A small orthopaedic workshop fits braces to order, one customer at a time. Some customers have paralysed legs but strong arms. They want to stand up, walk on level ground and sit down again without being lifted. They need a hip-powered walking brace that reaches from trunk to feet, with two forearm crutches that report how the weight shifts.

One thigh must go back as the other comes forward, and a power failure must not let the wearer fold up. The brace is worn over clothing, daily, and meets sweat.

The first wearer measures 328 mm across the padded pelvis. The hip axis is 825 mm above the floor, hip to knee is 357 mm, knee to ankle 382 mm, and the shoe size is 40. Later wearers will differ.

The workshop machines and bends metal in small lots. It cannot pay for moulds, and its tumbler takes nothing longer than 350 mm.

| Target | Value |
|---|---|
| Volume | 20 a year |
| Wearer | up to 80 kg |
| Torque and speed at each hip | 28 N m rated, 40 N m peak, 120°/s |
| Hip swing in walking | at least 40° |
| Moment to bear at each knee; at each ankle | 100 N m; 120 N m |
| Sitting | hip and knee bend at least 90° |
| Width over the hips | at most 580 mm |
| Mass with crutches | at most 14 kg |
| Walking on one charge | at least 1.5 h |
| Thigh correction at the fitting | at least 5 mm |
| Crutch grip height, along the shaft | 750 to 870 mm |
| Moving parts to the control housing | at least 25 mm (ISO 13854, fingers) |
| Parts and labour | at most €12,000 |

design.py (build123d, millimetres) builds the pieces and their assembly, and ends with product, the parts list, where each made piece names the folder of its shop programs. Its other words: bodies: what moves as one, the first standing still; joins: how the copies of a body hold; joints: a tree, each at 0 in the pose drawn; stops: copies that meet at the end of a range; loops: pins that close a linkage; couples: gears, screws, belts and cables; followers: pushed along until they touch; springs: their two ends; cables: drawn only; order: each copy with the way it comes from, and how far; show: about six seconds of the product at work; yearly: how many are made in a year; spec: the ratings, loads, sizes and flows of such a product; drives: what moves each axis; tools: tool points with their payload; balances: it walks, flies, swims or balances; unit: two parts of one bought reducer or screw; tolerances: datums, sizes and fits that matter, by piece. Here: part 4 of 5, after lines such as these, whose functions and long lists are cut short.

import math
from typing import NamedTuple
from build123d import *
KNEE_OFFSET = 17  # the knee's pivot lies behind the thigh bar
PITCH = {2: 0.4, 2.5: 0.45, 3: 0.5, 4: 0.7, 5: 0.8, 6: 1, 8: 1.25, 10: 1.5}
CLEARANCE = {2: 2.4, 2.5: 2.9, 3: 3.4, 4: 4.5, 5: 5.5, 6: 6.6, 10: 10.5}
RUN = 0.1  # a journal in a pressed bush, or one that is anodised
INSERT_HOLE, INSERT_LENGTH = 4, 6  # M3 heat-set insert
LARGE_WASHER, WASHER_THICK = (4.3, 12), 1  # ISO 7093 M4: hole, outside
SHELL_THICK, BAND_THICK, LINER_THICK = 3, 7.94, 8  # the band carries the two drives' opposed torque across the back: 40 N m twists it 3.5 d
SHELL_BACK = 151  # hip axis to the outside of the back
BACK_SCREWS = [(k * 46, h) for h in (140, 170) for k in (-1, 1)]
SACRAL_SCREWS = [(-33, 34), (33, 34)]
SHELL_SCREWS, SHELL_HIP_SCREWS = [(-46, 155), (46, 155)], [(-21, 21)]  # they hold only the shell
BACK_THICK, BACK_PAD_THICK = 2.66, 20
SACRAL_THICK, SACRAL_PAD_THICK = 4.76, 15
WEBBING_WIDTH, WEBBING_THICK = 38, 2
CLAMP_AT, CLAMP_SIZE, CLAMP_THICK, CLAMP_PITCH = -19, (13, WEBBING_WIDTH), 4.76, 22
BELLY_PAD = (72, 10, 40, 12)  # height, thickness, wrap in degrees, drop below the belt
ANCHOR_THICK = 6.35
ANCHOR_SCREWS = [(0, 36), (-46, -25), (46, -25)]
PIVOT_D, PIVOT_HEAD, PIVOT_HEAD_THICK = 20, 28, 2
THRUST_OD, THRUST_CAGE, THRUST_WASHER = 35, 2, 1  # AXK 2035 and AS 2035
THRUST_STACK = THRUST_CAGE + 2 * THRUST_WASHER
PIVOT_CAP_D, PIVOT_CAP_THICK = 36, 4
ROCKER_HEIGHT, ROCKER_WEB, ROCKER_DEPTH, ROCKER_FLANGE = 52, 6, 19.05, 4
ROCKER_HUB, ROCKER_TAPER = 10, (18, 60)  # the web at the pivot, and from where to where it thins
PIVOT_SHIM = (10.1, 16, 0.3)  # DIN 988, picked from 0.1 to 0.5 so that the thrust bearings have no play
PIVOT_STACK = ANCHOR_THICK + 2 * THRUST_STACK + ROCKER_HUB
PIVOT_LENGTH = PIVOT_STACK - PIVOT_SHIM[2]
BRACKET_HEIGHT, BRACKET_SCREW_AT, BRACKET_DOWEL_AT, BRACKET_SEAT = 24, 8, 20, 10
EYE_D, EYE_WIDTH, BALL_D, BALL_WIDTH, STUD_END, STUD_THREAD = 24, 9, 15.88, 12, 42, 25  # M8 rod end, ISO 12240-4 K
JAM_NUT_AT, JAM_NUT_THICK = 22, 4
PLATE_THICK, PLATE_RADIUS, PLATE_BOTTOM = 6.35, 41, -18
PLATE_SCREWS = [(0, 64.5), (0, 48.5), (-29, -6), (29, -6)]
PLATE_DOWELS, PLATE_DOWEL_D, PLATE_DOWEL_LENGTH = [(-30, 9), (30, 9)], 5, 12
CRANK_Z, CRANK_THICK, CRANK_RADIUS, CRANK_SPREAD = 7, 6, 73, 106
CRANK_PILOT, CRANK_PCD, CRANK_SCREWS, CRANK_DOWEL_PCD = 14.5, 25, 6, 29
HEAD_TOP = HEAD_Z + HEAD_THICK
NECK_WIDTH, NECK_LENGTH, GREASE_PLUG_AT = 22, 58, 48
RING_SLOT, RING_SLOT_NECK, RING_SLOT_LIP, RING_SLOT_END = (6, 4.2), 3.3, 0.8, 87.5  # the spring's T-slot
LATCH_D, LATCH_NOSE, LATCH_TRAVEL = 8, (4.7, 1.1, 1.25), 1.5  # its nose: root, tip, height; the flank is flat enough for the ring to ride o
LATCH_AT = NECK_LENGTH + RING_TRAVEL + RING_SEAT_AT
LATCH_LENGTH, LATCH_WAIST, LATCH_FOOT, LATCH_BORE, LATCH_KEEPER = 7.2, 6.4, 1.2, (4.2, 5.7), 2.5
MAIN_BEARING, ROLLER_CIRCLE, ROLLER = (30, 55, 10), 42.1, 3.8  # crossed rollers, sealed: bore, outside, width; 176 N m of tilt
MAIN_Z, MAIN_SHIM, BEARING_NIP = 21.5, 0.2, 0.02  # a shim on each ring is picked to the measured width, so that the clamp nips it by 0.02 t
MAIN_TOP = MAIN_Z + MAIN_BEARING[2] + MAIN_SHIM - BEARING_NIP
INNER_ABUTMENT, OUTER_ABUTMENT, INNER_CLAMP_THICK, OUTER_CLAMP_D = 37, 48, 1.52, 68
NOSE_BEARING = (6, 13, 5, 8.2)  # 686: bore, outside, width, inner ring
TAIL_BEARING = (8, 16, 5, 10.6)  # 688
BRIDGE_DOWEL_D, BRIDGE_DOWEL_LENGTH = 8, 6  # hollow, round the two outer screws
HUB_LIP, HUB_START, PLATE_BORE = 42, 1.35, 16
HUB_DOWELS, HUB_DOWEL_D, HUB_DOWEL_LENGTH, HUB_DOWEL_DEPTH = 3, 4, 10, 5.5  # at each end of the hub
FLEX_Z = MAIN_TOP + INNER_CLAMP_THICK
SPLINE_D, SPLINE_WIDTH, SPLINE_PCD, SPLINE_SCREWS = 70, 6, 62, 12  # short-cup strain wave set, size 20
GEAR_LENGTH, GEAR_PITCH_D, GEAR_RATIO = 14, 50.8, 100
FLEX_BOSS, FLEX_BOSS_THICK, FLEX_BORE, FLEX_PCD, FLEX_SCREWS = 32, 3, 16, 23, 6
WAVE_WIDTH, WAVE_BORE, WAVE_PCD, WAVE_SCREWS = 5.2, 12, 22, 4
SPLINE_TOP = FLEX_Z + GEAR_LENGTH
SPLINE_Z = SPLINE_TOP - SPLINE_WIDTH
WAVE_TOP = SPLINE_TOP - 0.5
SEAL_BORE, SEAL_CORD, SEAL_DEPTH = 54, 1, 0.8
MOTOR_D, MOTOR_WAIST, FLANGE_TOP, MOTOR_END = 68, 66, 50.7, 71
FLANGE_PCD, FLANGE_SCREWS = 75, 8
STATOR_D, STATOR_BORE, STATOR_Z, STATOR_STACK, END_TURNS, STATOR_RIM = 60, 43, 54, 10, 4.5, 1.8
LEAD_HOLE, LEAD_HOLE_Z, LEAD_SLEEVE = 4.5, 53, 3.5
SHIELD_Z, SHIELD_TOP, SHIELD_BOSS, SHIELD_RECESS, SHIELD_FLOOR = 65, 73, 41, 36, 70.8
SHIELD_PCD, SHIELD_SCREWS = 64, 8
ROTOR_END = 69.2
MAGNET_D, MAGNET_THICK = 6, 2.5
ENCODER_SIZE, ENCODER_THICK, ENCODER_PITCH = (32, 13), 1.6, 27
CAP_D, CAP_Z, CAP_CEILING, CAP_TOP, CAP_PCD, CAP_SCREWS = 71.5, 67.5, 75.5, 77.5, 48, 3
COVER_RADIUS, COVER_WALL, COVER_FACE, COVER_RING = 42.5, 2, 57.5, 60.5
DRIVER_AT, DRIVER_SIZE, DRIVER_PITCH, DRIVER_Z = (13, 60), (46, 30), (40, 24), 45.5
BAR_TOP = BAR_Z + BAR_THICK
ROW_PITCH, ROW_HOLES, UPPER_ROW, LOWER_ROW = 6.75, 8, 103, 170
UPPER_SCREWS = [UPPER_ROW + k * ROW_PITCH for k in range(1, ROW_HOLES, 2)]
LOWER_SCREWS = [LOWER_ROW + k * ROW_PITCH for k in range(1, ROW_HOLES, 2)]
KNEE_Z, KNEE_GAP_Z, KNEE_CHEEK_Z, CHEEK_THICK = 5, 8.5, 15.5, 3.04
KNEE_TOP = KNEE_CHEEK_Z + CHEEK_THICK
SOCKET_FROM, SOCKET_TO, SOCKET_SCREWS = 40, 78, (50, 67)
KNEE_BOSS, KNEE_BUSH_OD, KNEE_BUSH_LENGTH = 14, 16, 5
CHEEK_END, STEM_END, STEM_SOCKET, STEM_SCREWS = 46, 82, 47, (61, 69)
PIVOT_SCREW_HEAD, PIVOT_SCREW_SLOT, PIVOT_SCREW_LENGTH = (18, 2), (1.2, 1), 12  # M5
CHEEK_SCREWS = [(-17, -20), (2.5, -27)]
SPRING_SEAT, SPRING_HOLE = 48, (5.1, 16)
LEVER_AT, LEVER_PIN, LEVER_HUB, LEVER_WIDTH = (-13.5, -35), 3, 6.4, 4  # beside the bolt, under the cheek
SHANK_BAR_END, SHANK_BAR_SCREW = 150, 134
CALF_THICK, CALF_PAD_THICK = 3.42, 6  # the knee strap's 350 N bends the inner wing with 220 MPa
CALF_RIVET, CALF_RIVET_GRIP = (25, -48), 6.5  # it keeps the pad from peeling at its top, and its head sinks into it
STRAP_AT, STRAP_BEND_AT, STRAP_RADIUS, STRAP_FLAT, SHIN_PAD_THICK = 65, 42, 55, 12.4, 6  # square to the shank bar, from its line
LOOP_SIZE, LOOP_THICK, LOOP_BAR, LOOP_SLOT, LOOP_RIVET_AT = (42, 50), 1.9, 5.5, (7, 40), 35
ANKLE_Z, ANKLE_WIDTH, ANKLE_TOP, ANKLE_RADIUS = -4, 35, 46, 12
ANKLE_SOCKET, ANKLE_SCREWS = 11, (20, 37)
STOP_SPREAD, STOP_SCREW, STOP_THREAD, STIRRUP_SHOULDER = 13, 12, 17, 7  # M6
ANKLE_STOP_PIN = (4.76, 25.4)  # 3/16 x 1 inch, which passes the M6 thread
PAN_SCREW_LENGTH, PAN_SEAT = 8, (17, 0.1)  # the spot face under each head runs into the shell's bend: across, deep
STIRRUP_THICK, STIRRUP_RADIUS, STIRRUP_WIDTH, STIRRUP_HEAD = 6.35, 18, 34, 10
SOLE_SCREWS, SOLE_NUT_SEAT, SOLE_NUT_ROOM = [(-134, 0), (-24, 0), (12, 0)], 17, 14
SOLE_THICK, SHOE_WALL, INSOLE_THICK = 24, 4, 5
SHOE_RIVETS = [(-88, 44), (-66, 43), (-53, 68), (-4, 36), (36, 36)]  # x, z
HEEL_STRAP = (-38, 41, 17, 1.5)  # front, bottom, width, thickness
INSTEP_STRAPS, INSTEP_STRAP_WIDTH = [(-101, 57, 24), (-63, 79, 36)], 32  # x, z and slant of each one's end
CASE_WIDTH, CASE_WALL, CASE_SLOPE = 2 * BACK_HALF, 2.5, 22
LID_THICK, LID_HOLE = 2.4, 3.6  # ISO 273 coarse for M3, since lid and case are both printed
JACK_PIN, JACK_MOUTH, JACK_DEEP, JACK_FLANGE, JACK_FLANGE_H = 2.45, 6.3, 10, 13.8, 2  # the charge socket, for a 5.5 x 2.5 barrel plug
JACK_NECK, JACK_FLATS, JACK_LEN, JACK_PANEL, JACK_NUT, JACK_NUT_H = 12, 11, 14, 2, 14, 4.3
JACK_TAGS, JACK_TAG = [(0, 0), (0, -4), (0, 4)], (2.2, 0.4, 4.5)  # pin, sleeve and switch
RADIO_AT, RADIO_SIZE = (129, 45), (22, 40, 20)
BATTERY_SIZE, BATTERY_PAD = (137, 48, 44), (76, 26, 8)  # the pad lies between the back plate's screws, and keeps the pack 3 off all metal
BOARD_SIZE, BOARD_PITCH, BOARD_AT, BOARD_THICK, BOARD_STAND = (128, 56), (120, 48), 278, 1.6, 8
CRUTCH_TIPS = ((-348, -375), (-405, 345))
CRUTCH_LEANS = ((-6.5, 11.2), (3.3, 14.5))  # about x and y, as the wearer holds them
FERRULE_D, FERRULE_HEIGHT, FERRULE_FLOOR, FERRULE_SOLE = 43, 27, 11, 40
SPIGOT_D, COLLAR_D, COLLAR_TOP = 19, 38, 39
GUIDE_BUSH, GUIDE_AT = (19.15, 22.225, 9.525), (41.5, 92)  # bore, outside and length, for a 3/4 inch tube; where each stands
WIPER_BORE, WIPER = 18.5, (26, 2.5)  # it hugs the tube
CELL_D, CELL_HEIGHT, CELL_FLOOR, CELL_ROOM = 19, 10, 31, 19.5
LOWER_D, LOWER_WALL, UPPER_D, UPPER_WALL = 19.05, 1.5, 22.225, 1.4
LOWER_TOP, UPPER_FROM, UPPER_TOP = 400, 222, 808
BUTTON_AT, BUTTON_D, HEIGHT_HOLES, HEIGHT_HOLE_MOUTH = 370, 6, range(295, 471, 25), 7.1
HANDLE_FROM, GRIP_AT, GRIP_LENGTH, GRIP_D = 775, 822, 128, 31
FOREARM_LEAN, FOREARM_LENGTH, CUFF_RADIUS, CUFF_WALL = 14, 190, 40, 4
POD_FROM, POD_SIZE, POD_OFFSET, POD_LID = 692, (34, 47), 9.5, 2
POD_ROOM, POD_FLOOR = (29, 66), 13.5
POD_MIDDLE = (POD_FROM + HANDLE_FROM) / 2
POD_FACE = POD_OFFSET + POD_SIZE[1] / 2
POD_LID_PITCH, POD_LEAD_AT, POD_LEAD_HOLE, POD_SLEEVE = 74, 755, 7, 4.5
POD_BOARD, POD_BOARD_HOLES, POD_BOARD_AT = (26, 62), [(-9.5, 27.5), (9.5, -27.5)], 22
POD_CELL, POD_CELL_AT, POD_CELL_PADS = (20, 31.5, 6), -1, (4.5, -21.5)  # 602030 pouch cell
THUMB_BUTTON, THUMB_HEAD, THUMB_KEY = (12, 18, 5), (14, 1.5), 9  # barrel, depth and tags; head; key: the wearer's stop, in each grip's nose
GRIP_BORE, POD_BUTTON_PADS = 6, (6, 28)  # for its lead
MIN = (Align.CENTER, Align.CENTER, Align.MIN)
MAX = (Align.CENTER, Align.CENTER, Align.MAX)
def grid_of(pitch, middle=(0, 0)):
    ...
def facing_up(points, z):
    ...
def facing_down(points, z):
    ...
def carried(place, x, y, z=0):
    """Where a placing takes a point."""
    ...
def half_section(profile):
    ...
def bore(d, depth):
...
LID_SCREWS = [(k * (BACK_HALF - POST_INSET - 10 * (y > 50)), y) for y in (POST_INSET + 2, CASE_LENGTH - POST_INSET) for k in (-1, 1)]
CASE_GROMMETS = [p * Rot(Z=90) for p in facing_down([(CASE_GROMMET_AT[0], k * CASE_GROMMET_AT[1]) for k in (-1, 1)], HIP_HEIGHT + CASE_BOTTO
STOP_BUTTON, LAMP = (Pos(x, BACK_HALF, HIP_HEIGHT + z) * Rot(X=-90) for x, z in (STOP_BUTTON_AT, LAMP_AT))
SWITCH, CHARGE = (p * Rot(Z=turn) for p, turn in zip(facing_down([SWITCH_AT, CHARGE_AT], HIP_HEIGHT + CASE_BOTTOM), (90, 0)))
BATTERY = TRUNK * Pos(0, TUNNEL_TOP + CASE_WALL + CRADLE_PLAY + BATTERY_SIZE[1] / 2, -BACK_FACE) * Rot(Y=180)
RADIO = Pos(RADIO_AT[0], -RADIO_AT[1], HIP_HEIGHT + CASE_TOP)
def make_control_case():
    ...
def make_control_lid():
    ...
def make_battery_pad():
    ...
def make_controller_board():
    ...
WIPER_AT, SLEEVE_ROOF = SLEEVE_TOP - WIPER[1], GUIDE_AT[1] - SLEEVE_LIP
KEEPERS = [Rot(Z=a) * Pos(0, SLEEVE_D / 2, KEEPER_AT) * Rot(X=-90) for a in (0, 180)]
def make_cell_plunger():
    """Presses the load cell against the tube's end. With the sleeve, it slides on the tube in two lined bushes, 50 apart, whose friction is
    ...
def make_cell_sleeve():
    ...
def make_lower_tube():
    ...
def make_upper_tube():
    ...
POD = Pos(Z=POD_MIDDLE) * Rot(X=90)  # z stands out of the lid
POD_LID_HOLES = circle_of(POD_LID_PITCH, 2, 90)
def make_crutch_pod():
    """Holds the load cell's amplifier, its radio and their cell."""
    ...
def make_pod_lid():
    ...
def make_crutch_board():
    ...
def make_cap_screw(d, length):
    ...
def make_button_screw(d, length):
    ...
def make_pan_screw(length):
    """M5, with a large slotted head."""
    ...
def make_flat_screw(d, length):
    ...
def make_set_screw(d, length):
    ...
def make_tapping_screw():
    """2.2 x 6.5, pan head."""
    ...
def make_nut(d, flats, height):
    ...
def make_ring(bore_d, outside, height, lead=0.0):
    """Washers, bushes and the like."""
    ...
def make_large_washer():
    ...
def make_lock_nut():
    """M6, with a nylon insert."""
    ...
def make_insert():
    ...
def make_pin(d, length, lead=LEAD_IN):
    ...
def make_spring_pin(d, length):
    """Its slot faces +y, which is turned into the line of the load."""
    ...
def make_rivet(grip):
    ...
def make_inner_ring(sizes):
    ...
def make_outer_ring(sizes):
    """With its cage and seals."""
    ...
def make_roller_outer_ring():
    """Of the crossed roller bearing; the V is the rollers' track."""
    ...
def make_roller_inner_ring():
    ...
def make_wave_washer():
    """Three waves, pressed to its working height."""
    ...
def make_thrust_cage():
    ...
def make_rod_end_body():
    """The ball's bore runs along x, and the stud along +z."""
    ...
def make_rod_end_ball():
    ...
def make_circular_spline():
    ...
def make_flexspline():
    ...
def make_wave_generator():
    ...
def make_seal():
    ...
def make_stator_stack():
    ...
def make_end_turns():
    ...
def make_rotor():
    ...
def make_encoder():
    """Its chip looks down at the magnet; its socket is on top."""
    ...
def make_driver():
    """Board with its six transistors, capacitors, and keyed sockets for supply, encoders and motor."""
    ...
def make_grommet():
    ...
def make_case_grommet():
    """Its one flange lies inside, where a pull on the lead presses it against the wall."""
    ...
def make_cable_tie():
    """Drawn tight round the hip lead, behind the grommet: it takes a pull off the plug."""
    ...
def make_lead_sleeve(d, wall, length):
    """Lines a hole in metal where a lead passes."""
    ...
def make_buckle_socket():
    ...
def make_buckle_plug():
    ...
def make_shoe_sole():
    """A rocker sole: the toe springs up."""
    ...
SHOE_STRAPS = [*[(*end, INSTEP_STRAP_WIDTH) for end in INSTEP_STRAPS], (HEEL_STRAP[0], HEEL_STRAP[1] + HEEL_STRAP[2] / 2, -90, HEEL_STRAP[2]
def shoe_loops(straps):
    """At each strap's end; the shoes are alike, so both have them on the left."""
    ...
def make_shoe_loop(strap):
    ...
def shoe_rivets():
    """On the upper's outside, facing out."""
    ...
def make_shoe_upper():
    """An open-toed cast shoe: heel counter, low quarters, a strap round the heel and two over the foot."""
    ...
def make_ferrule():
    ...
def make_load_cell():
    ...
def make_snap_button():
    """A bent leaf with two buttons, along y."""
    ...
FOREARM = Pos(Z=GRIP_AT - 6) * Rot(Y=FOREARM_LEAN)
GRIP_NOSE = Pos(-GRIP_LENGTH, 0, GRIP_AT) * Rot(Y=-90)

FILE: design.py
def make_crutch_handle():
    """Socket, grip, forearm stem and open cuff in one moulding; the grip is drilled for the thumb button and its lead."""
    grip = Plane((0, 0, GRIP_AT), x_dir=(0, 1, 0), z_dir=(-1, 0, 0))
    cuff_x = 11 - CUFF_RADIUS
    with BuildPart() as cuff:
        with BuildSketch(Plane.XY.offset(90)), Locations((cuff_x, 0)):
            Ellipse(CUFF_RADIUS + CUFF_WALL, CUFF_RADIUS + CUFF_WALL + 1)
            Ellipse(CUFF_RADIUS, CUFF_RADIUS + 1, mode=Mode.SUBTRACT)
        extrude(amount=FOREARM_LENGTH - 90)
        with BuildSketch(Plane.XZ):
            with BuildLine():
                FilletPolyline((20, FOREARM_LENGTH - 6), (-58, FOREARM_LENGTH), (-58, FOREARM_LENGTH - 44), (-2, FOREARM_LENGTH - 47), (9, 100), radius=19)
                Polyline((9, 100), (20, 100), (20, FOREARM_LENGTH - 6))
            make_face()
        extrude(amount=60, both=True, mode=Mode.INTERSECT)
    with BuildPart() as handle:
        for z, size, x in ((HANDLE_FROM, (31, 30), 0), (GRIP_AT - 24, (33, 31), -1), (GRIP_AT + 12, (38, 33), 0)):
            with BuildSketch(Plane.XY.offset(z)), Locations((x, 0)):
                Ellipse(size[0] / 2, size[1] / 2)
        loft()
        for along, size, drop in ((0, (27, 44), 11), (30, (28, 35), 4), (65, (GRIP_D, 33), 0), (GRIP_LENGTH - 18, (28, 29), 0), (GRIP_LENGTH - 4, (32, 36), 0), (GRIP_LENGTH, (27, 31), 0)):
            with BuildSketch(grip.offset(along)), Locations((0, drop)):
                Ellipse(size[0] / 2, size[1] / 2)
        loft()
        for along, size, x in ((0, (30, 28), 1), (50, (24, 28), 3), (110, (17, 30), 10), (FOREARM_LENGTH - 14, (7, 26), 14)):
            with BuildSketch(Plane(FOREARM).offset(along)), Locations((x, 0)):
                Ellipse(size[0] / 2, size[1] / 2)
        loft()
        add(FOREARM * cuff.part)
        with Locations((0, 0, UPPER_TOP)):
            bore(UPPER_D + 0.1, UPPER_TOP - HANDLE_FROM)
        with Locations(GRIP_NOSE):
            bore(THUMB_BUTTON[0] + 0.1, sum(THUMB_BUTTON[1:]) + 12)
            bore(GRIP_BORE, GRIP_LENGTH + GRIP_BORE)
        with Locations((0, 0, GRIP_AT + GRIP_BORE / 2)):
            bore(2 * GRIP_BORE, GRIP_AT + GRIP_BORE - UPPER_TOP)
    return handle.part


def make_thumb_button():
    barrel, depth, tags = THUMB_BUTTON
    with BuildPart() as button:
        revolve(half_section([(0, -depth), (barrel - 2, -depth), (barrel - 2, -barrel), (barrel, -barrel), (barrel, 0), (THUMB_HEAD[0], 0), (*THUMB_HEAD, 0.8), (THUMB_KEY + 0.2, THUMB_HEAD[1]),
                              (THUMB_KEY + 0.2, 0), (THUMB_KEY, 0), (THUMB_KEY, THUMB_HEAD[1] + 0.3, 0.25), (0, THUMB_HEAD[1] + 0.3)]), Axis.Z)
        with Locations((0, 0, -depth)), GridLocations(5, 0, 2, 1):
            Box(0.5, 2.2, tags, align=MAX)
    return button.part


def make_block(size, radius):
    """Battery packs, cells and the radio."""
    with BuildPart() as block:
        Box(*size, align=MIN)
        fillet(block.edges(), radius)
    return block.part


def make_main_switch():
    with BuildPart() as switch:
        Box(19, 12.7, 11, align=MAX)
        Box(21, 15, 2, align=MIN)
        with BuildSketch(Plane.XZ):
            Polygon((-8.3, 2), (8.3, 2), (8.3, 5), (0, 3), (-8.3, 3), align=None)
        extrude(amount=5, both=True)
        with Locations((-3.5, 0, -11), (3.5, 0, -11)):
            Box(0.8, 4.8, 6, align=MAX)
    return switch.part


def make_jack_body():
    with BuildPart() as body:
        Cylinder(JACK_NECK / 2, JACK_LEN, align=(Align.CENTER, Align.CENTER, Align.MAX))
        Box(JACK_NECK, JACK_FLATS, 2 * JACK_LEN, mode=Mode.INTERSECT)  # two flats keep it from turning
        Cylinder(JACK_FLANGE / 2, JACK_FLANGE_H, align=(Align.CENTER, Align.CENTER, Align.MIN))
        chamfer(body.edges().group_by(Axis.Z)[-1], 0.5)
        with Locations((0, 0, JACK_FLANGE_H)):
            Cylinder(JACK_MOUTH / 2, JACK_DEEP, align=(Align.CENTER, Align.CENTER, Align.MAX), mode=Mode.SUBTRACT)
    return body.part


def make_jack_metal():
    wide, thick, long = JACK_TAG
    with BuildPart() as metal:
        with Locations((0, 0, JACK_FLANGE_H - JACK_DEEP)):
            Cylinder(JACK_PIN / 2, JACK_DEEP - 1, align=(Align.CENTER, Align.CENTER, Align.MIN))
        fillet(metal.edges().group_by(Axis.Z)[-1], 0.3 * JACK_PIN)
        for x, y in JACK_TAGS:
            with Locations((x, y, -JACK_LEN - long / 2)):
                Box(wide, thick, long)
            with Locations(Location((x, y, -JACK_LEN - 0.65 * long), (90, 0, 0))):
                Cylinder(0.28 * wide, 2, mode=Mode.SUBTRACT)  # wire eye
    return metal.part


def make_jack_nut():
    with BuildPart() as nut:
        with BuildSketch(Plane.XY.offset(-JACK_PANEL)):
            RegularPolygon(JACK_NUT / 2, 6, major_radius=False, rotation=30)
            Circle(JACK_NECK / 2 + 0.02, mode=Mode.SUBTRACT)
        extrude(amount=-JACK_NUT_H)
    return nut.part


def make_lamp():
    with BuildPart() as lamp:
        Cylinder(2.5, 8.6, align=MIN)
        fillet(lamp.edges().group_by(Axis.Z)[-1], 2.4)
        Cylinder(2.9, 1, align=MIN)
        with GridLocations(2.54, 0, 2, 1):
            Box(0.5, 0.5, 4, align=MAX)
    return lamp.part


def make_stop_body():
    with BuildPart() as body:
        revolve(half_section([(0, -9.5), (16, -9.5), (16, 0), (20, 0), (20, 5, 1), (13.4, 5), (13.4, 0), (0, 0)]), Axis.Z)
    return body.part


def make_stop_head():
    with BuildPart() as head:
        with Locations((0, 0, 13)):
            Cylinder(15, 14, align=MIN)
        fillet(head.edges().group_by(Axis.Z)[-1], 7)
        with Locations((0, 0, 4.2)):
            Cylinder(6.55, 10, align=MIN)
    return head.part


def make_stop_contacts():
    with BuildPart() as contacts:
        with Locations((0, 0, -9.5)):
            Box(20, 20, 6, align=MAX)
            Box(17.3, 17.8, 18.5, align=MAX)
        with Locations((0, 0, -28)), GridLocations(8.8, 13.3, 2, 2):
            Box(2.8, 0.5, 6, align=MAX)
    return contacts.part


# ================================================================ assembly
CRUTCHES = [Pos(x, y, FERRULE_SOLE) * Rot(X=splay) * Rot(Y=lean) * Pos(Z=-FERRULE_SOLE) for (x, y), (splay, lean) in zip(CRUTCH_TIPS, CRUTCH_LEANS)]
OUTWARD = [Location(), Rot(Z=180)]  # each pod faces away from the wearer
SHELL_INSIDE = -BAND_THICK - SHELL_THICK
SHELL_SEATS = [BAND * p * Pos(Z=SHELL_INSIDE) * Rot(X=180) for p in band_holes(SHELL_SCREWS, SHELL_HIP_SCREWS)]
SHOES = (SHOE, across(SHOE) * Rot(Z=180))
LATCH = THIGH * Pos(0, -LATCH_AT, LATCH_FOOT_Z)
RING_SPRING = THIGH * Pos(0, -RING_SPRING_SEAT, RING_SLOT_Z + RING_SLOT[1] / 2) * Rot(X=-90)
KNEE_BOLT = KNEE * BOLT * Pos(Z=BOLT_Z)
KNEE_SPRING = KNEE_BOLT * SPRING_MOUTH * Pos(Z=-SPRING_HOLE[1])
KNEE_LEVER = KNEE * LEVER * Pos(Z=BOLT_Z)
STRAP_TAPE = STRAP * folded(SHIN_BENDS[:1], WEBBING_THICK) * Pos(Z=WEBBING_THICK)
BOARD = BACK * Pos(0, BOARD_AT - BACK_Z, -BOARD_STAND) * Rot(Y=180)
DRIVER = HIP * Pos(*DRIVER_AT, DRIVER_Z) * Rot(X=180)
HIP_ENCODER = HIP * Rot(Y=180)
ROTOR_ENCODER = HIP * Pos(Z=SHIELD_FLOOR)


def in_shoes(piece, z, thick):
    """A flat piece, which is turned over for the right side."""
    return [p * piece for p in (SHOE * Pos(Z=z), across(SHOE * Pos(Z=z + thick)) * Rot(Y=180))]


def on_crutches(piece, places=(Location(),), turns=(Location(), Location())):
    return [crutch * turn * p * piece for crutch, turn in zip(CRUTCHES, turns) for p in places]


if __name__ == "__main__":
    assembly = Compound(children=[
        TRUNK * Pos(Z=-SHELL_BACK) * make_trunk_shell(),  # Trunk shell-1
        BAND * make_pelvic_band(),  # Pelvic band-1
        *[p * make_large_washer() for p in SHELL_SEATS],  # Shell washer
        *[p * Pos(Z=WASHER_THICK) * make_button_screw(4, 10) for p in SHELL_SEATS],  # Shell screw
        TRUNK * Pos(Z=SHELL_THICK - SHELL_BACK) * make_trunk_liner(),  # Trunk liner-1
        BACK * make_back_plate(),  # Back plate-1
        BACK * Pos(Z=BACK_THICK) * make_back_pad(),  # Back pad-1
        *[TRUNK * p * make_large_washer() for p in facing_down(BACK_SCREWS, -BACK_FACE)],  # Back washer
        *[TRUNK * p * make_button_screw(4, 10) for p in facing_down(BACK_SCREWS, -BACK_FACE - WASHER_THICK)],  # Back screw

        SACRAL * make_sacral_plate(),  # Sacral plate-1
        SACRAL * Pos(Z=SACRAL_THICK) * make_sacral_pad(),  # Sacral pad-1
        *[TRUNK * p * make_button_screw(5, 12) for p in facing_down(SACRAL_SCREWS, -SACRAL_FACE)],  # Sacral screw
        *[p * make_belt() for p in (BELT, across(BELT) * Rot(Z=180))],  # Belt
        *pair(make_belt_clamp(), BELT * Pos(Z=WEBBING_THICK)),  # Belt clamp
        *pair(make_rivet(SHELL_THICK + WEBBING_THICK + CLAMP_THICK), HIP, facing_down(CLAMP_RIVETS, SHELL_INSIDE)),  # Belt rivet
        BUCKLE_AT * make_buckle_socket(),  # Buckle socket-1
        BUCKLE_AT * make_buckle_plug(),  # Buckle plug-1
        BELLY * Pos(0, -BELLY_PAD[3], -BELLY_PAD[1]) * make_belly_pad(),  # Belly pad-1

        ANCHOR * make_pivot_anchor(),  # Pivot anchor-1
        ANCHOR * make_pivot_stud(),  # Pivot stud-1
        *[ANCHOR * p * make_button_screw(5, 14) for p in facing_down(ANCHOR_SCREWS, -BAND_THICK)],  # Anchor screw
        *[ANCHOR * Pos(Z=ANCHOR_THICK + z + k * (THRUST_WASHER + THRUST_CAGE)) * make_ring(PIVOT_D + 0.1, THRUST_OD, THRUST_WASHER) for z in (0, THRUST_STACK + ROCKER_HUB) for k in (0, 1)],  # Thrust washer
        *[ANCHOR * Pos(Z=ANCHOR_THICK + THRUST_WASHER + z) * make_thrust_cage() for z in (0, THRUST_STACK + ROCKER_HUB)],  # Thrust cage
        ROCKER * make_rocker(),  # Rocker-1
        ROCKER * Pos(Z=0.1 - ROCKER_HUB) * make_pivot_bush(),  # Pivot bush-1
        ANCHOR * Pos(Z=PIVOT_LENGTH) * make_ring(*PIVOT_SHIM),  # Pivot shim-1
        ANCHOR * Pos(Z=PIVOT_STACK) * make_pivot_cap(),  # Pivot cap-1
        ANCHOR * Pos(Z=PIVOT_STACK + PIVOT_CAP_THICK) * make_button_screw(10, 20),  # Pivot screw-1
        *[p * make_rocker_bracket() for p in (BRACKET, across(BRACKET) * Rot(Z=180))],  # Rocker bracket
        *pair(make_pin(5, 12), BRACKET * Pos(BRACKET_DOWEL_AT, 0, -ROCKER_WEB)),  # Bracket dowel
        *pair(make_cap_screw(6, 25), BRACKET * Pos(BRACKET_SCREW_AT, 0, BRACKET_SEAT)),  # Bracket screw
        *pair(make_lock_nut(), BRACKET, facing_down([(BRACKET_SCREW_AT, 0)], -ROCKER_WEB)),  # Bracket nut
        *pair(make_turnbuckle(), BARREL),  # Turnbuckle
        *pair(make_rod_end_body(), ROD),  # Lower rod end
        *pair(make_rod_end_ball(), LOWER_BALL),  # Lower ball
        *pair(make_nut(8, 13, JAM_NUT_THICK), BARREL * Pos(Z=-JAM_NUT_THICK)),  # Lower jam nut
        *pair(make_rod_end_body(), ROD * Pos(Z=ROD_LENGTH) * Rot(X=180)),  # Upper rod end
        *pair(make_rod_end_ball(), UPPER_BALL),  # Upper ball
        *pair(make_nut(8, 13, JAM_NUT_THICK), BARREL * Pos(Z=BARREL_LENGTH)),  # Upper jam nut
        *pair(make_button_screw(8, 20), LOWER_BALL * Pos(Z=BALL_WIDTH / 2)),  # Crank pin
        *pair(make_button_screw(8, 20), UPPER_BALL * Pos(Z=BALL_WIDTH / 2)),  # Rocker pin

        *pair(make_hip_plate(), HIP),  # Hip plate
        *pair(make_pin(PLATE_DOWEL_D, PLATE_DOWEL_LENGTH), HIP, facing_up(PLATE_DOWELS, -PLATE_DOWEL_LENGTH / 2)),  # Plate dowel
        *pair(make_button_screw(5, 14), HIP, facing_down(PLATE_SCREWS, -BAND_THICK)),  # Plate screw
        *pair(make_flat_screw(5, 20), HIP, facing_down(BRIDGE_SCREWS, 0)),  # Bridge screw
        *pair(make_ring(CLEARANCE[5], BRIDGE_DOWEL_D, BRIDGE_DOWEL_LENGTH, 0.3), HIP, facing_up(BRIDGE_DOWELS, PLATE_THICK - BRIDGE_DOWEL_LENGTH / 2)),  # Bridge dowel
        *pair(make_gear_housing(), HIP),  # Gear housing
        *pair(make_roller_outer_ring(), HIP * Pos(Z=MAIN_Z)),  # Main bearing outer ring
        *pair(make_roller_inner_ring(), HIP * Pos(Z=MAIN_Z)),  # Main bearing inner ring
        *pair(make_ring(OUTER_ABUTMENT, MAIN_BEARING[1] - RUN, MAIN_SHIM), HIP * Pos(Z=MAIN_Z + MAIN_BEARING[2])),  # Outer shim
        *pair(make_ring(MAIN_BEARING[0] + RUN, INNER_ABUTMENT, MAIN_SHIM), HIP * Pos(Z=MAIN_Z + MAIN_BEARING[2])),  # Inner shim
        *pair(make_outer_clamp(), HIP),  # Outer clamp
        *pair(make_inner_clamp(), THIGH * Pos(Z=MAIN_TOP)),  # Inner clamp
        *pair(make_hub(), THIGH),  # Hub
        *pair(make_pin(HUB_DOWEL_D, HUB_DOWEL_LENGTH), THIGH, [p * Pos(Z=-HUB_DOWEL_DEPTH) for p in HUB_DOWEL_HOLES[0]]),  # Crank dowel
        *[side * p * Pos(Z=MAIN_TOP - HUB_DOWEL_DEPTH) * make_spring_pin(HUB_DOWEL_D, HUB_DOWEL_LENGTH) for side in (THIGH, across(THIGH)) for p in PolarLocations(FLEX_PCD / 2, HUB_DOWELS)],  # Flexspline dowel
        *pair(make_pin(MAGNET_D, MAGNET_THICK, 0.15), HIP * Pos(Z=HUB_START + 0.3)),  # Hub magnet
        *pair(make_encoder(), HIP_ENCODER),  # Hip encoder
        *pair(make_cap_screw(2, 6), HIP_ENCODER, facing_up(ENCODER_SCREWS, ENCODER_THICK)),  # Hip encoder screw
        THIGH * make_left_crank(),  # Left crank-1
        across(THIGH) * make_right_crank(),  # Right crank-1
        *pair(make_flat_screw(4, 12), THIGH, facing_down(CRANK_HOLE_CIRCLE, CRANK_Z)),  # Crank screw
        *pair(make_flexspline(), THIGH),  # Flexspline
        *pair(make_button_screw(4, 12), THIGH, facing_up(FLEX_HOLES, FLEX_Z + FLEX_BOSS_THICK)),  # Flexspline screw
        *pair(make_seal(), HIP * Pos(Z=SPLINE_Z - SEAL_DEPTH / 2)),  # Gear seal
        *pair(make_circular_spline(), HIP),  # Circular spline
        *pair(make_button_screw(3, 20), HIP, facing_up(SPLINE_HOLES, SPLINE_TOP)),  # Spline screw
        *pair(make_wave_generator(), HIP),  # Wave generator
        *pair(make_button_screw(3, 10), HIP, facing_down(WAVE_HOLES, WAVE_TOP - WAVE_WIDTH)),  # Wave generator screw
        *pair(make_outer_ring(NOSE_BEARING), HIP * Pos(Z=NOSE_BEARING_Z)),  # Nose bearing outer ring
        *pair(make_inner_ring(NOSE_BEARING), HIP * Pos(Z=NOSE_BEARING_Z)),  # Nose bearing inner ring
        *pair(make_wave_washer(), HIP * Pos(Z=NOSE_FLOOR)),  # Wave washer
        *pair(make_rotor_shaft(), HIP),  # Rotor shaft
        *pair(make_rotor(), HIP),  # Rotor
        *pair(make_pin(MAGNET_D, MAGNET_THICK, 0.15), HIP * Pos(Z=ROTOR_END - MAGNET_THICK)),  # Rotor magnet
        *pair(make_stator_stack(), HIP),  # Stator
        *pair(make_end_turns(), HIP, [Pos(Z=STATOR_TOP), Pos(Z=STATOR_Z) * Rot(X=180)]),  # Stator winding
        *pair(make_motor_housing(), HIP),  # Motor housing
        *pair(make_lead_sleeve(LEAD_HOLE, 0.4, LEAD_SLEEVE), HIP, [Pos(0, MOTOR_D / 2 - 0.2, LEAD_HOLE_Z) * Rot(X=-90)]),  # Motor lead sleeve
        *pair(make_cap_screw(2.5, 12), HIP, facing_up(FLANGE_HOLES, FLANGE_TOP)),  # Flange screw
        *pair(make_end_shield(), HIP),  # End shield
        *pair(make_outer_ring(TAIL_BEARING), HIP * Pos(Z=SHIELD_Z)),  # Tail bearing outer ring
        *pair(make_inner_ring(TAIL_BEARING), HIP * Pos(Z=SHIELD_Z)),  # Tail bearing inner ring
        *pair(make_cap_screw(2, 6), HIP, facing_up(SHIELD_HOLES, SHIELD_TOP)),  # Shield screw
        *pair(make_encoder(), ROTOR_ENCODER),  # Rotor encoder
        *pair(make_cap_screw(2, 6), ROTOR_ENCODER, facing_up(ENCODER_SCREWS, ENCODER_THICK)),  # Rotor encoder screw
        *pair(make_motor_cap(), HIP),  # Motor cap
        *pair(make_flat_screw(2.5, 8), HIP, facing_up(CAP_HOLES, CAP_TOP)),  # Cap screw
        HIP * make_left_hip_cover(),  # Left hip cover-1
        across(HIP) * make_right_hip_cover(),  # Right hip cover-1
        *pair(make_button_screw(2.5, 16), HIP, facing_up(COVER_HOLES, COVER_RING)),  # Cover screw
        *pair(make_driver(), DRIVER),  # Motor driver
        *pair(make_tapping_screw(), DRIVER, facing_up(grid_of(DRIVER_PITCH), BOARD_THICK)),  # Driver screw
        *pair(make_grommet(), HIP * GROMMET),  # Grommet
        *pair(make_cable_tie(), HIP * GROMMET * Pos(Z=-COVER_WALL - 1.5)),  # Cable tie

        THIGH * make_left_thigh_head(),  # Left thigh head-1
        across(THIGH) * make_right_thigh_head(),  # Right thigh head-1
        *pair(make_thigh_bush(), THIGH),  # Thigh bush
        *pair(make_button_screw(5, 6), THIGH * Pos(0, -GREASE_PLUG_AT, HEAD_TOP)),  # Grease plug
        *pair(make_lock_ring(), RING),  # Lock ring
        *pair(make_set_screw(3, 8), RING * RING_PIN),  # Ring pin
        *pair(make_ring_spring(), RING_SPRING),  # Ring spring
        *pair(make_cap_screw(2.5, 6), THIGH * RING_STOP),  # Ring stop screw
        *pair(make_latch_button(), LATCH),  # Latch button
        *pair(make_latch_spring(), LATCH * Pos(Z=-LATCH_TRAVEL)),  # Latch spring
        *pair(make_set_screw(LATCH_KEEPER, 6), THIGH * LATCH_KEEPER_HOLE * Pos(Z=-0.6)),  # Latch keeper
        *pair(make_thigh_channel(), THIGH),  # Thigh channel
        *pair(make_thigh_bar(), THIGH),  # Thigh bar
        *pair(make_flat_screw(4, 12), THIGH, [Pos(0, -y, BAR_TOP) for y in UPPER_SCREWS + LOWER_SCREWS]),  # Channel screw
        *pair(make_flat_screw(4, 10), KNEE, [Pos(-KNEE_OFFSET, y, BAR_TOP) for y in SOCKET_SCREWS]),  # Socket screw
        KNEE * make_left_knee_head(),  # Left knee head-1
        across(KNEE) * make_right_knee_head(),  # Right knee head-1
        *pair(make_ring(KNEE_BOSS, KNEE_BUSH_OD, KNEE_BUSH_LENGTH, 0.3), KNEE * Pos(Z=BOLT_Z - KNEE_BUSH_LENGTH / 2)),  # Knee bush
        KNEE * make_left_knee_body(),  # Left knee body-1
        across(KNEE) * make_right_knee_body(),  # Right knee body-1
        KNEE * make_left_knee_cheek(),  # Left knee cheek-1
        across(KNEE) * make_right_knee_cheek(),  # Right knee cheek-1
        *pair(make_knee_pivot_screw(), KNEE * Pos(Z=KNEE_TOP)),  # Knee pivot screw
        *pair(make_flat_screw(3, 10), KNEE, facing_up(CHEEK_SCREWS, KNEE_TOP)),  # Cheek screw
        *pair(make_pin(4, 12), KNEE * Pos(*STOP_PIN, KNEE_Z + 0.4)),  # Knee stop pin
        *[p * make_knee_bolt() for p in (KNEE_BOLT, across(KNEE_BOLT) * Rot(Y=180))],  # Knee bolt
        *pair(make_knee_spring(), KNEE_SPRING),  # Knee spring
        *[p * make_knee_lever() for p in (KNEE_LEVER, across(KNEE_LEVER) * Rot(Y=180))],  # Knee lever
        *pair(make_pin(LEVER_PIN, 10), KNEE * LEVER * Pos(Z=KNEE_Z + 0.3)),  # Lever pin

        *pair(make_shank_bar(), KNEE * STEM),  # Shank bar
        CALF * Pos(Z=CALF_Z) * make_left_shank_shell(),  # Left shank shell-1
        across(CALF * Pos(Z=CALF_Z)) * make_right_shank_shell(),  # Right shank shell-1
        CALF * Pos(Z=CALF_Z - CALF_PAD_THICK) * make_left_calf_pad(),  # Left calf pad-1
        across(CALF * Pos(Z=CALF_Z - CALF_PAD_THICK)) * make_right_calf_pad(),  # Right calf pad-1
        STRAP * make_left_knee_strap(),  # Left knee strap-1
        across(STRAP) * make_right_knee_strap(),  # Right knee strap-1
        STRAP_TAPE * make_left_strap_tape(),  # Left strap tape-1
        across(STRAP_TAPE) * make_right_strap_tape(),  # Right strap tape-1
        STRAP * Pos(Z=-SHIN_PAD_THICK) * make_left_shin_pad(),  # Left shin pad-1
        across(STRAP * Pos(Z=-SHIN_PAD_THICK)) * make_right_shin_pad(),  # Right shin pad-1
        *[p * Pos(Z=WEBBING_THICK) * make_strap_clamp() for p in (STRAP, across(STRAP) * Rot(Z=180))],  # Strap clamp
        *pair(make_button_screw(4, 10), KNEE * STEM, [Pos(0, -y, KNEE_CHEEK_Z + WEBBING_THICK + CLAMP_THICK) for y in STRAP_SCREWS]),  # Strap screw
        *[p * make_strap_loop() for p in (LOOP, across(LOOP) * Rot(Z=180))],  # Strap loop
        *pair(make_rivet(CALF_THICK + LOOP_THICK), LOOP, facing_up(LOOP_RIVETS, LOOP_THICK)),  # Loop rivet
        *pair(make_rivet(CALF_RIVET_GRIP), CALF * Pos(*CALF_RIVET, KNEE_Z)),  # Calf rivet
        *pair(make_button_screw(4, 14), KNEE * STEM, facing_down([(0, -y) for y in STEM_SCREWS], CALF_Z)),  # Stem screw
        *pair(make_button_screw(5, 10), KNEE * STEM, facing_down([(0, -SHANK_BAR_SCREW)], CALF_Z)),  # Shank bar screw
        *pair(make_ankle_bar(), ANKLE),  # Ankle bar
        *pair(make_pan_screw(PAN_SCREW_LENGTH), ANKLE, facing_down(ANKLE_BAR_HOLES, CALF_Z + PAN_SEAT[1])),  # Ankle bar screw
        *pair(make_ankle_body(), ANKLE),  # Ankle body
        *pair(make_flat_screw(4, 12), ANKLE, [Pos(0, y, ANKLE_FACE) for y in ANKLE_SCREWS]),  # Ankle screw
        *pair(make_ankle_pivot(), ANKLE * ANKLE_PIVOT),  # Ankle pivot
        *pair(make_flat_screw(3, 16), ANKLE * ANKLE_PIVOT),  # Ankle pivot screw
        *pair(make_pin(*ANKLE_STOP_PIN), ANKLE, [p * Pos(Z=STIRRUP_SHOULDER - ANKLE_TOP) for p in STOP_CHANNELS]),  # Ankle stop pin
        *pair(make_set_screw(6, STOP_SCREW), ANKLE, [p * Pos(Z=STIRRUP_SHOULDER + ANKLE_STOP_PIN[1] + STOP_SCREW - ANKLE_TOP) for p in STOP_CHANNELS]),  # Ankle stop screw
        FOOT * Pos(Z=SOLE_THICK) * make_left_stirrup(),  # Left stirrup-1
        across(FOOT * Pos(Z=SOLE_THICK)) * make_right_stirrup(),  # Right stirrup-1
        *[p * make_shoe_sole() for p in SHOES],  # Shoe sole
        *[p * q * make_flat_screw(4, 20) for p in SHOES for q in facing_up(SOLE_SCREWS, SOLE_THICK + STIRRUP_THICK)],  # Sole screw
        *[p * q * make_large_washer() for p in SHOES for q in facing_down(SOLE_SCREWS, SOLE_NUT_SEAT)],  # Sole washer
        *[p * q * make_nut(4, 7, 3.2) for p in SHOES for q in facing_down(SOLE_SCREWS, SOLE_NUT_SEAT - WASHER_THICK)],  # Sole nut
        *[p * make_shoe_upper() for p in SHOES],  # Shoe upper
        *[p * q * make_rivet(SHOE_WALL) for p in SHOES for q in shoe_rivets()],  # Shoe rivet
        *[p * q * make_shoe_loop(INSTEP_STRAP_WIDTH) for p in SHOES for q in shoe_loops(SHOE_STRAPS[:-1])],  # Instep loop
        *[p * q * make_shoe_loop(HEEL_STRAP[2]) for p in SHOES for q in shoe_loops(SHOE_STRAPS[-1:])],  # Heel loop
        *in_shoes(make_footbed(), SOLE_THICK, STIRRUP_THICK),  # Footbed
        *in_shoes(make_insole(), SOLE_THICK + STIRRUP_THICK, INSOLE_THICK),  # Insole

        CASE * make_control_case(),  # Control case-1
        CASE * make_control_lid(),  # Control lid-1
        *[p * make_insert() for p in [BACK * Pos(q) for q in LUGS] + [CASE * q for q in facing_down(LID_SCREWS, 0)]],  # Insert

        *[BACK * p * make_button_screw(3, 8) for p in facing_up(LUGS, BACK_THICK)],  # Case screw
        *[CASE * p * make_flat_screw(3, 8) for p in facing_down(LID_SCREWS, -LID_THICK)],  # Lid screw
        BATTERY * Pos(Y=(BATTERY_PAD[1] - BATTERY_SIZE[1]) / 2) * make_battery_pad(),  # Battery pad-1
        BATTERY * Pos(Z=BATTERY_PAD[2]) * make_block(BATTERY_SIZE, 3),  # Battery-1
        BOARD * make_controller_board(),  # Controller board-1
        *[BOARD * p * make_nut(3, 5.5, BOARD_STAND) for p in facing_down(BOARD_HOLES, 0)],  # Standoff
        *[BOARD * p * make_button_screw(3, 5) for p in facing_up(BOARD_HOLES, BOARD_THICK)],  # Board screw
        *[BOARD * p * make_button_screw(3, 6) for p in facing_down(BOARD_HOLES, -BOARD_STAND - BACK_THICK)],  # Standoff screw
        *[p * make_case_grommet() for p in CASE_GROMMETS],  # Case grommet
        *[p * Pos(Z=-CASE_WALL - 1.5) * make_cable_tie() for p in CASE_GROMMETS],  # Case cable tie
        SWITCH * make_main_switch(),  # Main switch-1
        STOP_BUTTON * make_stop_body(),  # Stop button body-1
        STOP_BUTTON * make_stop_head(),  # Stop button head-1
        STOP_BUTTON * Pos(Z=-CASE_WALL - 4) * make_ring(16, 20, 4),  # Stop button nut-1
        STOP_BUTTON * make_stop_contacts(),  # Stop button contacts-1
        CHARGE * make_jack_body(),  # Charge socket-1
        CHARGE * make_jack_metal(),  # Charge socket contacts-1
        CHARGE * Pos(Z=JACK_PANEL - CASE_WALL) * make_jack_nut(),  # Charge socket nut-1
        LAMP * Pos(Z=-CASE_WALL - 1) * make_lamp(),  # Status lamp-1
        RADIO * make_block(RADIO_SIZE, 3),  # Radio-1

        *on_crutches(make_ferrule()),  # Ferrule
        *on_crutches(make_cell_plunger()),  # Cell plunger
        *on_crutches(make_load_cell()),  # Load cell
        *on_crutches(make_cell_sleeve()),  # Cell sleeve
        *on_crutches(make_ring(*GUIDE_BUSH, 0.3), [Pos(Z=z) for z in GUIDE_AT]),  # Guide bush
        *on_crutches(make_ring(WIPER_BORE, *WIPER), [Pos(Z=WIPER_AT)]),  # Wiper
        *on_crutches(make_set_screw(4, 10), [p * Pos(Z=-1) for p in KEEPERS]),  # Keeper screw
        *on_crutches(make_lower_tube()),  # Lower tube
        *on_crutches(make_snap_button(), [Pos(Z=BUTTON_AT)]),  # Snap button
        *on_crutches(make_upper_tube(), turns=OUTWARD),  # Upper tube
        *on_crutches(make_crutch_handle()),  # Crutch handle
        *on_crutches(make_thumb_button(), [GRIP_NOSE]),  # Thumb button
        *on_crutches(make_crutch_pod(), [POD], OUTWARD),  # Crutch pod
        *on_crutches(make_lead_sleeve(POD_LEAD_HOLE, 1, POD_SLEEVE), [POD * Pos(0, POD_LEAD_AT - POD_MIDDLE, POD_FLOOR)], OUTWARD),  # Crutch lead sleeve
        *on_crutches(make_block(POD_CELL, 1), [POD * Pos(0, POD_CELL_AT, POD_FLOOR)], OUTWARD),  # Crutch cell
        *on_crutches(make_crutch_board(), [POD * Pos(Z=POD_BOARD_AT)], OUTWARD),  # Crutch board
        *on_crutches(make_pod_lid(), [POD * Pos(Z=POD_FACE)], OUTWARD),  # Pod lid
        *on_crutches(make_tapping_screw(), [POD * p for p in facing_up(POD_BOARD_HOLES, POD_BOARD_AT + BOARD_THICK) + facing_up(POD_LID_HOLES, POD_FACE + POD_LID)], OUTWARD),  # Pod screw
    ])


# ================================================================ product
SIDES = ("left", "right")
PER_SIDE = {"Belt rivet": 2, "Plate screw": len(PLATE_SCREWS), "Plate dowel": len(PLATE_DOWELS), "Bridge screw": len(BRIDGE_SCREWS), "Bridge dowel": len(BRIDGE_DOWELS), "Crank dowel": HUB_DOWELS, "Flexspline dowel": HUB_DOWELS,
            "Hip encoder screw": 2, "Crank screw": CRANK_SCREWS, "Flexspline screw": FLEX_SCREWS, "Spline screw": SPLINE_SCREWS,
            "Wave generator screw": WAVE_SCREWS, "Stator winding": 2, "Flange screw": FLANGE_SCREWS, "Shield screw": SHIELD_SCREWS, "Rotor encoder screw": 2, "Cap screw": CAP_SCREWS,
            "Cover screw": len(COVER_HOLES), "Driver screw": 4, "Channel screw": ROW_HOLES, "Socket screw": 2, "Cheek screw": 2, "Stem screw": 2, "Ankle bar screw": 3,
            "Ankle screw": 2, "Ankle stop screw": 2, "Ankle stop pin": 2, "Strap screw": 2, "Loop rivet": 2, "Shoe rivet": 2 * len(SHOE_RIVETS), "Instep loop": len(INSTEP_STRAPS), "Keeper screw": 2, "Guide bush": 2, "Pod screw": 4,
            **dict.fromkeys(("Sole screw", "Sole washer", "Sole nut"), len(SOLE_SCREWS))}


def numbered(name, *numbers):
    return [f"{name}-{k}" for k in numbers]


def of(side, *names):
    """The copies on the left (0) or right side; a name in lower case is a piece that has a hand."""
    count = lambda name: PER_SIDE.get(name, 1)
    return [copy for name in names for copy in ([f"{SIDES[side].title()} {name}-1"] if name.islower() else numbered(name, *range(side * count(name) + 1, (side + 1) * count(name) + 1)))]


def point(frame, x=0, y=0, z=0, side=0):
    p = carried(frame, x, y, z)
    return [round(p.X, 3), round(-p.Y if side else p.Y, 3), round(p.Z, 3)]


def way(frame, x=0, y=0, z=1, side=0):
    v = (carried(frame, x, y, z) - frame.position).normalized()
    return [round(v.X, 6), round(-v.Y if side else v.Y, 6), round(v.Z, 6)]


def put(copies, heading=None, travel=30):
    return {"put": copies, "from": heading, "travel": travel} if heading else {"put": copies}


def group(name, steps, heading=None, travel=30):
    """Built aside, then put in as one."""
    return [{"group": name, "steps": steps}, put(["@" + name], heading, travel)]


def thread(d, start, end, male=False, **more):
    return {"male": male, "d": d, "pitch": PITCH.get(d), "from": start, "to": end, **more}


def made(material, finish, *names):
    return {name: {"folder": name.lower().replace(" ", "_"), "material": material, "finish": finish} for name in names}


def handed(*names):
    return [f"{side.title()} {name}" for name in names for side in SIDES]


def bought(what, *names, **more):
    return {name: {"bought": what, **more} for name in names}


def bearing(what, name, **more):
    return bought(what, f"{name} outer ring", f"{name} inner ring", **more)


def rod_end(hand, body, ball):
    what = f"lined rod end bearing ISO 12240-4 K, bore 8, stud M8 {hand}-hand, static load 10 kN"
    stud = thread(8, [0, 0, STUD_END - STUD_THREAD], [0, 0, STUD_END], male=True, hand=hand)
    return {**bought(what, body, material="steel", finish="zinc steel", grams=22, threads=[stud]), **bought(what, ball, material="steel", finish="chrome", grams=10)}


REDUCER = f"strain wave reducer, size 20, short cup, {GEAR_RATIO}:1, 28 N m rated, 57 N m peak"
MOTOR = "frameless brushless motor 60 x 10, 18 V 90 W, 0.45 N m at 8 A, 1.2 N m peak"
CROSSED_ROLLERS = "crossed roller bearing 30 x 55 x 10, split outer ring, 8.36 kN"
STOP_BUTTON_NAME = "emergency stop button 16 mm, head 30, twist to release, 2 NC, 30 V 3 A"
BUCKLE_NAME = "side-release buckle 38 mm, adjustable at both ends"
UPPER_NAME = "upper for a cast shoe, size 40, with hook-and-loop straps and their wire loops"
BRIGHT = {"finish": "stainless steel"}
CHARGE_NAME = "DC barrel socket with switch, panel 5.5 x 2.5, M12, 30 V 5 A"
HARDENED = {"material": "hardened steel, 60 HRC", "finish": "steel"}

PIECES = {
    **made("ABS", "black plastic", "Trunk shell"),
    **made("aluminium 7075-T6", "#3a3a32 anodised aluminium", *handed("shank shell")),
    **made("foam", "black fabric", "Trunk liner", "Back pad", "Sacral pad", "Belly pad", "Battery pad", "Insole", *handed("calf pad", "shin pad")),
    **made("fabric", "black fabric", "Belt", *handed("knee strap", "strap tape")),
    **made("cork", "cork", "Footbed"),
    **made("aluminium 5052-H32", "black paint", "Sacral plate"),
    **made("aluminium 6061-T6", "black paint", "Back plate"),
    **made("aluminium 6061-T6", "aluminium", "Rocker", "Belt clamp", "Strap clamp"),
    **made("aluminium 6061-T6", "#222224 anodised aluminium", "Cell sleeve", "Lower tube", "Upper tube"),
    **made("aluminium 6061-T6", "#d8652a anodised aluminium", "Cell plunger"),
    **made("aluminium 7075-T6", "aluminium", "Pivot anchor", "Rocker bracket", "Hip plate", "Hub", "Outer clamp", "Rotor shaft", "End shield", "Thigh channel", "Thigh bar", "Shank bar", "Pivot cap", "Turnbuckle", *handed("crank", "thigh head")),
    **made("aluminium 7075-T6", "#222224 anodised aluminium", "Pelvic band", "Gear housing", "Motor housing", "Knee lever"),
    **made("stainless steel 303", "stainless steel", "Pivot stud", "Lock ring"),
    "Knee pivot screw": {"folder": "knee_pivot_screw", "material": "stainless steel 303", "finish": "stainless steel", "threads": [thread(5, [0, 0, -PIVOT_SCREW_LENGTH], [0, 0, -2], male=True)]},
    **made("brass C360", "brass", "Latch button"),
    **made("stainless steel 420", "stainless steel", "Knee bolt", "Ankle bar", "Ankle body", *handed("knee head", "knee body")),  # cut from bar that comes quenched and tempered, yield 600 MPa
    **made("stainless steel 420", "stainless steel", "Ankle pivot", *handed("stirrup", "knee cheek")),
    **made("stainless steel 304", "stainless steel", "Inner clamp", "Strap loop", "Knee spring", "Latch spring", "Ring spring"),
    **made("phosphor bronze", "bronze", "Pivot bush", "Thigh bush"),
    **made("ASA", "#26282b plastic", "Motor cap", "Crutch pod", "Pod lid", *handed("hip cover")),
    **made("PETG", "#1c1e22 plastic", "Control case", "Control lid"),
    **made("FR4", "green", "Controller board", "Crutch board"),

    # Screws that go into metal are set with medium thread locker.
    **bought("ISO7380 M2.5x16", "Cover screw"),
    **bought("ISO7380 M3x5", "Board screw"),
    **bought("ISO7380 M3x6", "Standoff screw"),
    **bought("ISO7380 M3x8", "Case screw"),
    **bought("ISO7380 M3x10", "Wave generator screw"),
    **bought("ISO7380 M3x20", "Spline screw"),
    **bought("ISO7380 M4x10", "Strap screw", finish="blackened steel"),
    **bought("ISO7380 M4x10", "Back screw", "Shell screw"),
    **bought("ISO7380 M4x12", "Flexspline screw"),
    **bought("ISO7380 M4x14", "Stem screw"),
    **bought("ISO7380 M5x6", "Grease plug", **BRIGHT),
    **bought("ISO7380 M5x10", "Shank bar screw"),
    **bought("ISO7380 M5x12", "Sacral screw"),
    **bought("ISO7380 M5x14", "Anchor screw", "Plate screw"),
    **bought("ISO7380 M8x20", "Crank pin", "Rocker pin", **BRIGHT),
    **bought("ISO7380 M10x20", "Pivot screw", **BRIGHT),
    **bought("ISO4762 M2x6", "Hip encoder screw", "Shield screw", "Rotor encoder screw"),
    **bought("ISO4762 M2.5x6", "Ring stop screw", **BRIGHT),
    **bought("ISO4762 M2.5x12", "Flange screw"),
    **bought("ISO4762 M6x25", "Bracket screw", **BRIGHT),
    **bought("ISO10642 M2.5x8", "Cap screw"),
    **bought("ISO10642 M3x8", "Lid screw"),
    **bought("ISO10642 M3x10", "Cheek screw", **BRIGHT),
    **bought("ISO10642 M3x16", "Ankle pivot screw", **BRIGHT),
    **bought("ISO10642 M4x10", "Socket screw", **BRIGHT),
    **bought("ISO10642 M4x12", "Crank screw"),
    **bought("ISO10642 M4x12", "Channel screw", "Ankle screw", **BRIGHT),
    **bought("ISO10642 M4x20", "Sole screw", **BRIGHT),
    **bought("ISO10642 M5x20", "Bridge screw"),
    **bought(f"slotted screw with large pan head DIN 921 M5x{PAN_SCREW_LENGTH}, stainless, thread lock", "Ankle bar screw", material="stainless steel", **BRIGHT,
             threads=[thread(5, [0, 0, -PAN_SCREW_LENGTH], [0, 0, 0], male=True)]),
    **bought("ISO4026 M3x8", "Ring pin", **BRIGHT),
    **bought("ISO4026 M4x10", "Keeper screw"),
    **bought("ISO4026 M2.5x6", "Latch keeper"),
    **bought(f"ISO4026 M6x{STOP_SCREW}", "Ankle stop screw"),
    **bought("TAPPING 2.2x6.5", "Driver screw", "Pod screw"),
    **bought("ISO7040 M6", "Bracket nut"),
    **bought("ISO4035 M8", "Lower jam nut"),
    **bought("thin nut M8, left-hand, ISO 4035", "Upper jam nut", material="steel", finish="zinc steel", grams=3, threads=[thread(8, [0, 0, 0], [0, 0, JAM_NUT_THICK], hand="left")]),
    **bought("ISO4032 M4", "Sole nut", **BRIGHT),
    **bought(f"INSERT M3x{INSERT_LENGTH}", "Insert"),
    **bought(f"hexagon standoff M3 x {BOARD_STAND}, female", "Standoff", material="brass", finish="brass", grams=1, threads=[thread(3, [0, 0, 0], [0, 0, BOARD_STAND])]),
    **bought("large washer ISO7093 M4, 12 x 1", "Back washer", "Shell washer", "Sole washer", material="stainless steel", finish="stainless steel", grams=0.8),
    **bought(f"precision shim ring 30 x 37 x {MAIN_SHIM}, picked in steps of 0.02", "Inner shim", material="steel", finish="steel", grams=0.6),
    **bought(f"precision shim ring 48 x 55 x {MAIN_SHIM}, picked in steps of 0.02", "Outer shim", material="steel", finish="steel", grams=0.9),
    **bought(f"shim ring DIN 988, 10 x 16 x {PIVOT_SHIM[2]}", "Pivot shim", material="steel", finish="steel", grams=0.3),
    **bought(f"RIVET 4x{SHELL_THICK + WEBBING_THICK + CLAMP_THICK:g}", "Belt rivet"),
    **bought(f"RIVET 4x{SHOE_WALL}", "Shoe rivet"),
    **bought(f"RIVET 4x{CALF_THICK + LOOP_THICK:g}", "Loop rivet"),
    **bought(f"RIVET 4x{CALF_RIVET_GRIP}", "Calf rivet"),
    **bought("hardened dowel pin 3/16 x 1 inch, steel, ASME B18.8.2", "Ankle stop pin", grams=3.5, **HARDENED),
    **bought("hardened dowel pin 3 m6 x 10, steel, ISO 8734", "Lever pin", grams=0.5, **HARDENED),
    **bought("hardened dowel pin 4 m6 x 10, steel, ISO 8734", "Crank dowel", grams=1, **HARDENED),
    **bought("slotted spring pin ISO 8752 4 x 10, heavy duty, 11.24 kN", "Flexspline dowel", material="spring steel", finish="oiled spring steel", grams=0.6),
    **bought("hardened dowel pin 4 m6 x 12, steel, ISO 8734", "Knee stop pin", grams=1.2, **HARDENED),
    **bought("hardened hollow dowel 8 m6 x 6, bore 5.5, steel", "Bridge dowel", grams=1.2, **HARDENED),
    **bought("hardened dowel pin 5 m6 x 12, steel, ISO 8734", "Bracket dowel", "Plate dowel", grams=1.8, **HARDENED),
    **bought(CROSSED_ROLLERS, "Main bearing outer ring", material="bearing steel", finish="steel", grams=70.7),
    **bought(CROSSED_ROLLERS, "Main bearing inner ring", material="bearing steel", finish="steel", grams=49.3),
    **bought("wave spring washer for bearing 624, 12.6 x 10 x 0.2, 15 N", "Wave washer", material="spring steel", finish="blackened steel", grams=0.1, flexible=True),
    **bearing("BEARING 686", "Nose bearing"),
    **bearing("BEARING 688", "Tail bearing"),
    **bought("needle thrust bearing cage AXK 2035", "Thrust cage", material="steel", finish="steel", grams=5),
    **bought("thrust washer AS 2035, hardened", "Thrust washer", material="steel", finish="steel", grams=5),
    **bought(f"wrapped bush {KNEE_BOSS} x {KNEE_BUSH_OD} x {KNEE_BUSH_LENGTH}, steel with PTFE lining", "Knee bush", material="steel", finish="bronze", grams=2),
    **bought("wrapped bush 3/4 x 7/8 x 3/8 inch, steel with PTFE lining", "Guide bush", material="steel", finish="bronze", grams=7),
    **bought(f"felt ring {WIPER_BORE} x {WIPER[0]} x {WIPER[1]}", "Wiper", material="felt", finish="black fabric", grams=0.2),
    **rod_end("right", "Lower rod end", "Lower ball"),
    **rod_end("left", "Upper rod end", "Upper ball"),
    **bought(REDUCER, "Circular spline", material="steel", finish="steel", grams=78),
    **bought(REDUCER, "Flexspline", material="steel", finish="steel", grams=30),
    **bought(REDUCER, "Wave generator", material="steel", finish="steel", grams=55),
    **bought(MOTOR, "Stator", material="steel", finish="blackened steel", grams=68),
    **bought(MOTOR, "Stator winding", material="copper", finish="copper", grams=30),
    **bought(MOTOR, "Rotor", material="steel", finish="steel", grams=38),
    **bought(f"MAGNET {MAGNET_D}x{MAGNET_THICK}", "Hub magnet", "Rotor magnet"),
    **bought("magnetic encoder module, 14 bit absolute, 3.3 V 15 mA", "Hip encoder", "Rotor encoder", material="FR4", finish="green plastic", grams=2),
    **bought("brushless servo driver 24 V, 10 A rated, 20 A peak, CAN, two encoder inputs", "Motor driver", material="FR4", finish="green plastic", grams=16),
    **bought(f"ORING {SEAL_BORE}x{SEAL_CORD}", "Gear seal"),
    **bought("silicone rubber sleeve 4.5 x 0.4", "Motor lead sleeve", material="rubber", finish="black rubber", grams=0.1),
    **bought("silicone rubber sleeve 7 x 1", "Crutch lead sleeve", material="rubber", finish="black rubber", grams=0.1),
    **bought("rubber grommet, hole 10, bore 6, panel 2", "Grommet", material="rubber", finish="black rubber", grams=1),
    **bought("cable tie 100 x 2.5, cut off", "Cable tie", "Case cable tie", material="PA6", finish="black plastic", grams=0.1),
    **bought(BUCKLE_NAME, "Buckle socket", "Buckle plug", material="acetal (POM)", finish="black plastic", grams=7),
    **bought("rocker sole for a cast shoe, size 40", "Shoe sole", material="foam", finish="black rubber", grams=170),
    **bought(UPPER_NAME, "Shoe upper", material="fabric", finish="black fabric", grams=70),
    **bought(UPPER_NAME, "Instep loop", material="steel", finish="nickel", grams=2),
    **bought(UPPER_NAME, "Heel loop", material="steel", finish="nickel", grams=1.3),
    **bought("lithium polymer battery 6S 22.2 V 5.4 Ah 20 C, with protection and balancing board, thermistor and charge lead", "Battery", material="plastic", finish="blue plastic", grams=720),
    **bought("lithium polymer cell 602030, 3.7 V 300 mAh, with protection board and thermistor", "Crutch cell", material="aluminium", finish="aluminium", grams=7),
    **bought("rubber grommet with one flange, hole 10, bore 6, panel 2.5", "Case grommet", material="rubber", finish="black rubber", grams=0.4),
    **bought("SWITCH rocker", "Main switch"),
    **bought("LED 5", "Status lamp", finish="green plastic"),
    **bought(CHARGE_NAME, "Charge socket", material="pa6, glass-filled", finish="black plastic", grams=2, threads=[thread(JACK_NECK, [0, 0, -JACK_LEN], [0, 0, 0], male=True, pitch=1)]),
    **bought(CHARGE_NAME, "Charge socket contacts", material="brass, nickel-plated", finish="nickel", grams=0.55),
    **bought(CHARGE_NAME, "Charge socket nut", material="brass, nickel-plated", finish="nickel", grams=2, threads=[thread(JACK_NECK, [0, 0, -JACK_PANEL - JACK_NUT_H], [0, 0, -JACK_PANEL], pitch=1)]),
    **bought(STOP_BUTTON_NAME, "Stop button body", material="PA6", finish="black plastic", grams=3, threads=[thread(16, [0, 0, 0], [0, 0, -9.5], male=True, pitch=1)]),
    **bought(STOP_BUTTON_NAME, "Stop button nut", material="PA6", finish="black plastic", threads=[thread(16, [0, 0, 0], [0, 0, 4], pitch=1)]),
    **bought(STOP_BUTTON_NAME, "Stop button contacts", material="PA6", finish="black plastic", grams=8),
    **bought(STOP_BUTTON_NAME, "Stop button head", material="PA6", finish="#c0281e plastic", grams=6),
    **bought("2.4 GHz radio receiver in its case, serial, 5 V 40 mA", "Radio", material="ABS", finish="#3f7480 plastic", grams=15),
    **bought(f"crutch ferrule for a {SPIGOT_D} mm shaft", "Ferrule", material="rubber", finish="black rubber", grams=32),
    **bought(f"button load cell {CELL_D} x {CELL_HEIGHT}, 1 kN, 350 ohm bridge", "Load cell", material="stainless steel", finish="stainless steel", grams=18),
